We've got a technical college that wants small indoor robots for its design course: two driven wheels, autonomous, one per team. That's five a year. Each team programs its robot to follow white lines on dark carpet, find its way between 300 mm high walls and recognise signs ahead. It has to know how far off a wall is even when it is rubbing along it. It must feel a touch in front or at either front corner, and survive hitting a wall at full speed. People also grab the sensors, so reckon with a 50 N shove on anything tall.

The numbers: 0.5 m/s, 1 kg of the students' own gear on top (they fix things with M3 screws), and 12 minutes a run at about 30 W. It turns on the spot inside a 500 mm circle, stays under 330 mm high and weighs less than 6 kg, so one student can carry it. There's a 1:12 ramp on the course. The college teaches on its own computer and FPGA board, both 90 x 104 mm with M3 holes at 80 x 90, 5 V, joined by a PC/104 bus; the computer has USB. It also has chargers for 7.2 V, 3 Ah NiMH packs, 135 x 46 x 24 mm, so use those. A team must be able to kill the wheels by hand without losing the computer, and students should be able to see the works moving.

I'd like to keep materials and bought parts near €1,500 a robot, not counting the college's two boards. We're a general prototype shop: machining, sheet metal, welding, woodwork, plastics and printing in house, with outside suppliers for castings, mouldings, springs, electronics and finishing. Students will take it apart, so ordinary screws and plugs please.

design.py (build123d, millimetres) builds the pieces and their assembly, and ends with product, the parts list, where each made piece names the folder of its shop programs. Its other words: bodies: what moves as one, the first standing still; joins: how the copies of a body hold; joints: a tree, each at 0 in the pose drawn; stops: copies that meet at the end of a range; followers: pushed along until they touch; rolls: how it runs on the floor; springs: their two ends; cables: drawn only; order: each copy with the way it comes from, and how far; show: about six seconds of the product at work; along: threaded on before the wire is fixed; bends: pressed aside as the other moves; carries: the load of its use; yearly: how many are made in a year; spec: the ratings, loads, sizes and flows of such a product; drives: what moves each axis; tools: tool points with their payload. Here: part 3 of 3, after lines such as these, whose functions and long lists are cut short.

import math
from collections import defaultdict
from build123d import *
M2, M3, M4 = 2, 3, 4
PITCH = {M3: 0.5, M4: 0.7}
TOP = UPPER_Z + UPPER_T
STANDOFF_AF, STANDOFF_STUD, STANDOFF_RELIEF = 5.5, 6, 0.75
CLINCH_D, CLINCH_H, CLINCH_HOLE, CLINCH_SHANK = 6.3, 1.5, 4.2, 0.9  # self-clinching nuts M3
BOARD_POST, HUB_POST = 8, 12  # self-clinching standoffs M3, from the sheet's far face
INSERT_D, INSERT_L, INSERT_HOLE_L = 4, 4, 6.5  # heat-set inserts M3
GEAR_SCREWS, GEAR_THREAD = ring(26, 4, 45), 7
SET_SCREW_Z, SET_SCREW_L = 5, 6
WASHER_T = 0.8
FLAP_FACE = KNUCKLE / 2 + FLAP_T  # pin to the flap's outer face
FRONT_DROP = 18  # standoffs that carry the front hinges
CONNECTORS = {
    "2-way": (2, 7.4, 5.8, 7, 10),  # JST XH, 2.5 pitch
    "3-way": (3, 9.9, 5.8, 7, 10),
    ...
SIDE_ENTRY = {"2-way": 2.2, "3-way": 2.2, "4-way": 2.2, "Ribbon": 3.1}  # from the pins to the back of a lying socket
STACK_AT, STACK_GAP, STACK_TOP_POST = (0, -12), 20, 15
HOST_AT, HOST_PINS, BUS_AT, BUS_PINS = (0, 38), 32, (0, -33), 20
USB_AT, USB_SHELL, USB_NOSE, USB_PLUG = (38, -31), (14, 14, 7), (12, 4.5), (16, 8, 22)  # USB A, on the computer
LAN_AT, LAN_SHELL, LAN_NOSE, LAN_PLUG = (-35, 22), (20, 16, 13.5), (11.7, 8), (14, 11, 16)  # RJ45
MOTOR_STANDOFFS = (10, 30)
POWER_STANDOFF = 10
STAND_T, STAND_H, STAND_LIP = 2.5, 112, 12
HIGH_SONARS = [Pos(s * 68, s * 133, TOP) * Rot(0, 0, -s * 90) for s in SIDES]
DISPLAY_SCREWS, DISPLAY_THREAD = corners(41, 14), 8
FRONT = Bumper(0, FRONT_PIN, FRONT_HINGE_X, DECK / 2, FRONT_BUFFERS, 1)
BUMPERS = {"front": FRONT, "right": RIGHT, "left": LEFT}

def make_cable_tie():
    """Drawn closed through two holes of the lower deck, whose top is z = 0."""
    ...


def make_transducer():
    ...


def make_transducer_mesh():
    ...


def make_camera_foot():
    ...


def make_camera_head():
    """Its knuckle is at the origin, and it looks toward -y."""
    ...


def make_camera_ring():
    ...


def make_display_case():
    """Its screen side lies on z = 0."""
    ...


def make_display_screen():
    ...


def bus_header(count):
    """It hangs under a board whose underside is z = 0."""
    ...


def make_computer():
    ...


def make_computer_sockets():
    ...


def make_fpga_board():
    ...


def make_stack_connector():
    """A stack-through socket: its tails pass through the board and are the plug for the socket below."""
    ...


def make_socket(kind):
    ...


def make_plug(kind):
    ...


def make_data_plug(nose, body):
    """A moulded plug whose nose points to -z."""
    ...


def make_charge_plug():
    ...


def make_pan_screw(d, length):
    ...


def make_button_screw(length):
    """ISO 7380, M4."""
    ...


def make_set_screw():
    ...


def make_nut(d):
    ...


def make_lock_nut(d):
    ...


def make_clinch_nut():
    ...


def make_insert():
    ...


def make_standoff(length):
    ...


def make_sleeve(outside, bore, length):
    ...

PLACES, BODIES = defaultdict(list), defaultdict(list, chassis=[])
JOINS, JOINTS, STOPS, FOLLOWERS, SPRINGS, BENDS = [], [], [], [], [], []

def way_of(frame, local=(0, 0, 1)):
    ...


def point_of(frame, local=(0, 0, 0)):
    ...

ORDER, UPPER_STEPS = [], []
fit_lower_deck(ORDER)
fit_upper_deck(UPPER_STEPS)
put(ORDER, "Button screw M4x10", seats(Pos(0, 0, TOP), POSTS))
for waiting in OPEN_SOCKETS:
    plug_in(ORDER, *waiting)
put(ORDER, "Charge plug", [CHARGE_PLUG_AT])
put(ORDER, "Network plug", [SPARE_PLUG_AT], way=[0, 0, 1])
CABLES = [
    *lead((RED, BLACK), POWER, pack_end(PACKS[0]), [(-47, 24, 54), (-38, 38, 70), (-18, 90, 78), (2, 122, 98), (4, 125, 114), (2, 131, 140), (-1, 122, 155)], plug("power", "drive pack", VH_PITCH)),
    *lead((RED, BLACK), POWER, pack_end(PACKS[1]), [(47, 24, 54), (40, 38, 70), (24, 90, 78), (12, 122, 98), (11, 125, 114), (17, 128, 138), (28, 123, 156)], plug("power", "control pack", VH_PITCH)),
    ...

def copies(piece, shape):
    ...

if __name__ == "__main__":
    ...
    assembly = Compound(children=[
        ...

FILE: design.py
        *copies("Transducer", make_transducer()),  # Transducer
        *copies("Transducer mesh", make_transducer_mesh()),  # Transducer mesh
        *copies("Camera foot", make_camera_foot()),  # Camera foot
        *copies("Camera head", make_camera_head()),  # Camera head
        *copies("Camera ring", make_camera_ring()),  # Camera ring
        *copies("Display case", make_display_case()),  # Display case
        *copies("Display screen", make_display_screen()),  # Display screen
        *copies("Computer", make_computer()),  # Computer
        *copies("Computer sockets", make_computer_sockets()),  # Computer sockets
        *copies("FPGA board", make_fpga_board()),  # FPGA board
        *copies("Stack connector", make_stack_connector()),  # Stack connector
        *copies("Stack header", bus_header(BUS_PINS)),  # Stack header
        *copies("2-way socket", make_socket("2-way")),  # 2-way socket
        *copies("2-way plug", make_plug("2-way")),  # 2-way plug
        *copies("3-way socket", make_socket("3-way")),  # 3-way socket
        *copies("3-way plug", make_plug("3-way")),  # 3-way plug
        *copies("4-way socket", make_socket("4-way")),  # 4-way socket
        *copies("4-way plug", make_plug("4-way")),  # 4-way plug
        *copies("Power socket", make_socket("Power")),  # Power socket
        *copies("Power plug", make_plug("Power")),  # Power plug
        *copies("Ribbon socket", make_socket("Ribbon")),  # Ribbon socket
        *copies("Ribbon plug", make_plug("Ribbon")),  # Ribbon plug
        *copies("Signal socket", make_socket("Signal")),  # Signal socket
        *copies("Signal plug", make_plug("Signal")),  # Signal plug
        *copies("Feed socket", make_socket("Feed")),  # Feed socket
        *copies("Feed plug", make_plug("Feed")),  # Feed plug
        *copies("Switch socket", make_socket("Switch")),  # Switch socket
        *copies("Switch plug", make_plug("Switch")),  # Switch plug
        *copies("Inlet socket", make_socket("Inlet")),  # Inlet socket
        *copies("Inlet plug", make_plug("Inlet")),  # Inlet plug
        *copies("Logic socket", make_socket("Logic")),  # Logic socket
        *copies("Logic plug", make_plug("Logic")),  # Logic plug
        *copies("2-way lying socket", make_socket("2-way")),  # 2-way lying socket
        *copies("3-way lying socket", make_socket("3-way")),  # 3-way lying socket
        *copies("4-way lying socket", make_socket("4-way")),  # 4-way lying socket
        *copies("Ribbon lying socket", make_socket("Ribbon")),  # Ribbon lying socket
        *copies("USB plug", make_data_plug(USB_NOSE, USB_PLUG)),  # USB plug
        *copies("Network plug", make_data_plug(LAN_NOSE, LAN_PLUG)),  # Network plug
        *copies("Charge plug", make_charge_plug()),  # Charge plug
        *copies("Screw M2x12", make_pan_screw(M2, 12)),  # Screw M2x12
        *copies("Screw M3x6", make_pan_screw(M3, 6)),  # Screw M3x6
        *copies("Screw M3x8", make_pan_screw(M3, 8)),  # Screw M3x8
        *copies("Screw M3x10", make_pan_screw(M3, 10)),  # Screw M3x10
        *copies("Screw M3x12", make_pan_screw(M3, 12)),  # Screw M3x12
        *copies("Screw M3x16", make_pan_screw(M3, 16)),  # Screw M3x16
        *copies("Screw M3x20", make_pan_screw(M3, 20)),  # Screw M3x20
        *copies("Screw M3x35", make_pan_screw(M3, 35)),  # Screw M3x35
        *copies("Screw M4x45", make_pan_screw(M4, 45)),  # Screw M4x45
        *copies("Button screw M4x10", make_button_screw(10)),  # Button screw M4x10
        *copies("Button screw M4x14", make_button_screw(14)),  # Button screw M4x14
        *copies("Set screw", make_set_screw()),  # Set screw
        *copies("Nut M2", make_nut(M2)),  # Nut M2
        *copies("Nut M3", make_nut(M3)),  # Nut M3
        *copies("Nut M4", make_nut(M4)),  # Nut M4
        *copies("Lock nut M3", make_lock_nut(M3)),  # Lock nut M3
        *copies("Lock nut M4", make_lock_nut(M4)),  # Lock nut M4
        *copies("Clinch nut", make_clinch_nut()),  # Clinch nut
        *copies("Clinch standoff 8", make_sleeve(CLINCH_HOLE, M3, BOARD_POST)),  # Clinch standoff 8
        *copies("Clinch standoff 12", make_sleeve(CLINCH_HOLE, M3, HUB_POST)),  # Clinch standoff 12
        *copies("Insert", make_insert()),  # Insert
        *copies("Washer M4", make_sleeve(9, 4.3, WASHER_T)),  # Washer M4
        *copies("Standoff 10", make_standoff(10)),  # Standoff 10
        *copies("Standoff 15", make_standoff(15)),  # Standoff 15
        *copies("Standoff 18", make_standoff(18)),  # Standoff 18
        *copies("Standoff 20", make_standoff(20)),  # Standoff 20
        *copies("Standoff 30", make_standoff(30)),  # Standoff 30
        *copies("Cable tie", make_cable_tie()),  # Cable tie
    ])


def made(name, material, finish, **more):
    return {name: {"folder": name.lower().replace(" ", "_"), "material": material, "finish": finish, **more}}


def bought(name, sold_as, material, finish, grams, **more):
    return {name: {"bought": sold_as, "material": material, "finish": finish, "grams": grams, **more}}


def thread(d, start, end, male=False):
    return {"male": male, "d": d, "pitch": PITCH[d], "from": list(start), "to": list(end)}


SHEET, BAR, HARD_BAR, BARE = "aluminium 5052-H32", "aluminium 6061-T6", "aluminium 7075-T6", "aluminium"
GLAZING = "PET"  # the glycol-modified guard sheet, PETG
GEARMOTOR = "planetary gear motor 32 mm, 27:1, 7.2 V, 120 rpm, 0.35 N m, 1.5 A, 40 N side load, encoder"
RATED_TORQUE, PEAK_TORQUE = 0.35, 0.8  # N m at each wheel; at the peak the tyres slip
CASTER = "ball castor 15, flange 46 with 3 screws, steel ball, 50 kg"
BUTT_HINGE = "stainless butt hinge 25 x 28 x 1, two M3 holes a leaf"
MICROSWITCH = "subminiature microswitch with lever, roller, 20 x 10, 5 A, solder"
ROCKER_SWITCH = "rectangular rocker switch 21 x 15, cut-out 19.2 x 13, 1-pole, 10 A"
TRANSDUCER = "ultrasonic transducer 16 mm, 40 kHz"
WEBCAM = "USB ball webcam 640 x 480, 5 V 0.5 W, on a foot with a torque hinge"
LCD = "serial character display 16 x 2 in a case, 5 V 0.3 W"
COMPUTER = "single-board computer 90 x 104, 5 V 5 W, USB, Ethernet and PC/104 bus"
SERIES = {
    "2-way": "JST XH 2-way, 3 A", "3-way": "JST XH 3-way, 3 A", "4-way": "JST XH 4-way, 3 A", "Signal": "JST PH 3-way, 2 A", "Ribbon": "IDC 2 x 5, 1 A",
    "Power": "JST VH 2-way, 10 A", "Feed": "JST VH 3-way, 10 A", "Switch": "JST VH 4-way, 10 A", "Inlet": "JST NV 2-way, 10 A", "Logic": "Mini-Fit Jr. 2-way, 9 A",
}
SPRING_WIRE, SPRING_STRIP = "spring steel", "stainless spring steel 301"


def connector(name, sold_as, kind):
    return bought(name, f"{sold_as} {SERIES[kind]}", "PA6", "black plastic" if kind == "Ribbon" else "#efe8d4 plastic", CONNECTORS[kind][1] / 15)


product = {
    "name": "MG3 octagonal wheeled research robot",
    "yearly": 5,
    "pieces": {
        **made("Lower deck", SHEET, BARE),
        **made("Upper deck", SHEET, BARE),
        **made("Post", BAR, BARE),
        **made("Motor mount", BAR, BARE),
        **made("Hub", HARD_BAR, BARE),
        **made("Wheel", "ABS", "white plastic"),
        **made("Caster block", "ABS", "white plastic"),
        **made("Caster arm", "ABS", "white plastic"),
        **made("Caster spring", SPRING_WIRE, "steel"),
        **made("Battery tray", SHEET, BARE),
        **made("Battery pad", "foam", "black foam"),
        **made("Front bumper", GLAZING, "clear"),
        **made("Front guard", "ABS", "#ecebe6 plastic"),
        **made("Side bumper", GLAZING, "clear"),
        **made("Side guard", GLAZING, "clear"),
        **made("Edge trim", "PVC", "black plastic"),
        **made("Switch leaf", SPRING_STRIP, "stainless steel", flexible=True),
        **made("Flap keeper", SHEET, BARE),
        **made("Flap spring", SPRING_WIRE, "steel"),
        **made("Sonar bracket", SHEET, BARE),
        **made("Sonar stand", SHEET, BARE),
        **made("Display stand", "acrylic", "clear"),
        **made("Sonar board", "FR4", "#7a4a1c plastic"),
        **made("Hub board", "FR4", "#b9783a plastic"),
        **made("Motor board", "FR4", "#7a4a1c plastic"),
        **made("Power board", "FR4", "#b9783a plastic"),
        **made("Interface board", "FR4", "#8a6636 plastic"),
        **made("Daughter board", "FR4", "#d9ccb4 plastic"),
        **made("Start board", "FR4", "#e2bf9c plastic"),
        **made("Floor sensor board", "FR4", "#7a4a1c plastic"),
        **bought("Gearbox", GEARMOTOR, "steel and zinc", "steel", 110, threads=[thread(M3, (x, y, 0), (x, y, -GEAR_THREAD)) for x, y in GEAR_SCREWS]),
        **bought("Motor", GEARMOTOR, "zinc steel", "grey zinc steel", 130),
        **bought("Encoder", GEARMOTOR, "PA6", "black plastic", 12),
        **bought("Motor shaft", GEARMOTOR, "steel C45", "steel", 5),
        **bought("Tyre", "solid rubber tyre 80 x 25, 60 Shore A, for a 60 rim", "rubber", "black rubber", 60),
        **bought("Caster housing", CASTER, "zinc steel", "zinc steel", 47.4),
        **bought("Caster ball", CASTER, "bearing steel", "chrome", 13.8),
        **bought("Battery pack", "NiMH battery pack 7.2 V 3000 mAh, six sub-C cells, with resettable fuse and leads", "NiMH cells in PVC sleeve", "dark blue plastic", 350),
        **bought("Battery strap", "hook-and-loop strap 20 x 250", "fabric", "black fabric", 4),
        **bought("Buffer", "self-adhesive rubber foot 12 x 6, 70 Shore A", "polyurethane", "clear", 0.56),
        **bought("Grommet", "rubber grommet for a 20 mm hole, 20 x 15, 2 mm panel", "rubber", "grey rubber", 2, flexible=True),
        **bought("Hinge fixed leaf", BUTT_HINGE, "stainless steel 304", "stainless steel", 3.8),
        **bought("Hinge moving leaf", BUTT_HINGE, "stainless steel 304", "stainless steel", 2.8),
        **bought("Microswitch case", MICROSWITCH, "pbt", "black plastic", 1.3),
        **bought("Microswitch lever", MICROSWITCH, "stainless steel 301", "stainless steel", 0.3),
        **bought("Microswitch terminals", MICROSWITCH, "brass", "silver-plated", 0.28),
        **bought("Rocker housing", ROCKER_SWITCH, "pa66", "black plastic", 3),
        **bought("Rocker", ROCKER_SWITCH, "pa66", "black plastic", 1),
        **bought("Transducer", TRANSDUCER, "aluminium", "aluminium", 2),
        **bought("Transducer mesh", TRANSDUCER, "steel", "black paint", 0.1),
        **bought("Camera foot", WEBCAM, "ABS", "black plastic", 25),
        **bought("Camera head", WEBCAM, "ABS", "black plastic", 45),
        **bought("Camera ring", WEBCAM, "ABS", "#d8d8d0 plastic", 1),
        **bought("Display case", LCD, "ABS", "white plastic", 45, threads=[thread(M3, (x, y, 0), (x, y, DISPLAY_THREAD)) for x, y in DISPLAY_SCREWS]),
        **bought("Display screen", LCD, "glass", "#6f8a3c plastic", 3),
        **bought("Computer", COMPUTER, "FR4", "#12301c plastic", 90),
        **bought("Computer sockets", COMPUTER, "steel", "steel", 16),
        **bought("FPGA board", "FPGA board 90 x 104, 5 V 1 W, PC/104 bus below, 40-way socket above with lines for 5 V and two analogue inputs", "FR4", "#12301c plastic", 55),
        **bought("Stack connector", "stack-through socket 2 x 20, 2.54 pitch, 16 high, tails 12", "PBT", "black plastic", 7),
        **bought("Stack header", "pin header 2 x 20, 2.54 pitch", "PBT", "black plastic", 2.4),
        **{k: v for kind in SERIES for part in ("socket", "plug") for k, v in connector(f"{kind} {part}", part, kind).items()},
        **{k: v for kind in SIDE_ENTRY for k, v in connector(f"{kind} lying socket", "side-entry socket", kind).items()},
        **bought("USB plug", "USB A plug of the camera's lead", "PVC", "black plastic", 6),
        **bought("Network plug", "RJ45 plug of a patch cable", "PVC", "#1f3f94 plastic", 4),
        **bought("Charge plug", "two-pole model battery plug on its lead, 15 A", "PA6", "#dcd2b0 plastic", 5),
        **{piece: {"bought": "ISO7045 " + piece.split()[-1]} for piece in PLACES if piece.startswith("Screw")},
        **{piece: {"bought": "ISO7380 " + piece.split()[-1], "finish": "zinc steel"} for piece in PLACES if piece.startswith("Button screw")},
        **{piece: {"bought": "ISO4032 " + piece.split()[-1]} for piece in PLACES if piece.startswith("Nut")},
        "Set screw": {"bought": f"ISO4026 M4x{SET_SCREW_L}"},
        **{piece: {"bought": "ISO10511 " + piece.split()[-1]} for piece in PLACES if piece.startswith("Lock nut")},
        "Clinch nut": {"bought": "CLINCH M3"},
        **{f"Clinch standoff {length}": {"bought": f"STANDOFF M3x{length}"} for length in (BOARD_POST, HUB_POST)},
        "Insert": {"bought": f"INSERT M3x{INSERT_L}"},
        "Washer M4": {"bought": "ISO7089 M4"},
        **{k: v for length in sorted({*MOTOR_STANDOFFS, STACK_GAP, STACK_TOP_POST, FRONT_DROP, POWER_STANDOFF}) for k, v in bought(
            f"Standoff {length}", f"male-female hexagon standoff M3 x {length} + 6, 5.5 across flats, brass", "brass", "nickel plated", length * 0.22,
            threads=[thread(M3, (0, 0, -STANDOFF_RELIEF), (0, 0, -STANDOFF_STUD), male=True), thread(M3, (0, 0, length), (0, 0, length - STANDOFF_STUD))]).items()},
        **bought("Cable tie", "nylon tie 2.5 wide, 80 N, laced through two holes", "pa66", "black plastic", 0.2),
    },
    "bodies": dict(BODIES),
    "joins": JOINS,
    "joints": JOINTS,
    "stops": STOPS,
    "followers": FOLLOWERS,
    "springs": SPRINGS,
    "bends": BENDS,
    "drives": [{"joint": joint, "by": [f"Gearbox-{n}", f"Motor shaft-{n}"], "rated": RATED_TORQUE, "peak": PEAK_TORQUE, "speed": 720} for n, joint in ((1, "left wheel"), (2, "right wheel"))],
    "rolls": {"along": [0, -1, 0], "wheels": [["left wheel", "Tyre-1"], ["right wheel", "Tyre-2"], ["front caster", "Caster ball-1"], ["rear caster", "Caster ball-2"]]},
    "tools": [{"on": "Upper deck-1", "at": [0, 0, TOP], "payload_kg": 1}],
    "carries": [{"on": ["Upper deck-1"], "newtons": 10}],
    "cables": CABLES,
    "order": ORDER,
    "show": [
        {"light": True, "seconds": 0.5},
        {"move": {"roll": 400}, "seconds": 1.6},
        {"move": {f"{name} bumper": bumper.travel for name, bumper in BUMPERS.items()}, "seconds": 0.3},
        {"move": {"roll": 150, **{f"{name} bumper": 0 for name in BUMPERS}}, "seconds": 1.2},
        {"move": {"camera": -25}, "seconds": 1},  # tilted by hand
        {"move": {"roll": 0, "camera": 0}, "seconds": 1.2},
    ],
    "spec": {
        "grams": 4200,
        "volts": 7.2, "watts": 30, "run_hours": 0.2,
        "loads": [  # running at full speed into a wall, on each buffer, or into a chair's leg; a hand's push on a ranger's stand; the tyres at their grip
            *({"on": "Front bumper-1", "newtons": 200, "way": [0, 1, 0], "at": point_of(FRONT.hung, (x, -FLAP_FACE, z))} for x, z in (*FRONT.buffers, (0, FRONT.buffers[0][1] - M4))),
            {"on": "Sonar stand-1", "newtons": 50, "way": way_of(HIGH_SONARS[0], (0, -1, 0)), "at": point_of(HIGH_SONARS[0], (0, STAND_LIP, STAND_H - STAND_T / 2))},
            *({"joint": joint, "newton_metres": PEAK_TORQUE} for joint in ("left wheel", "right wheel")),
        ],
    },
}
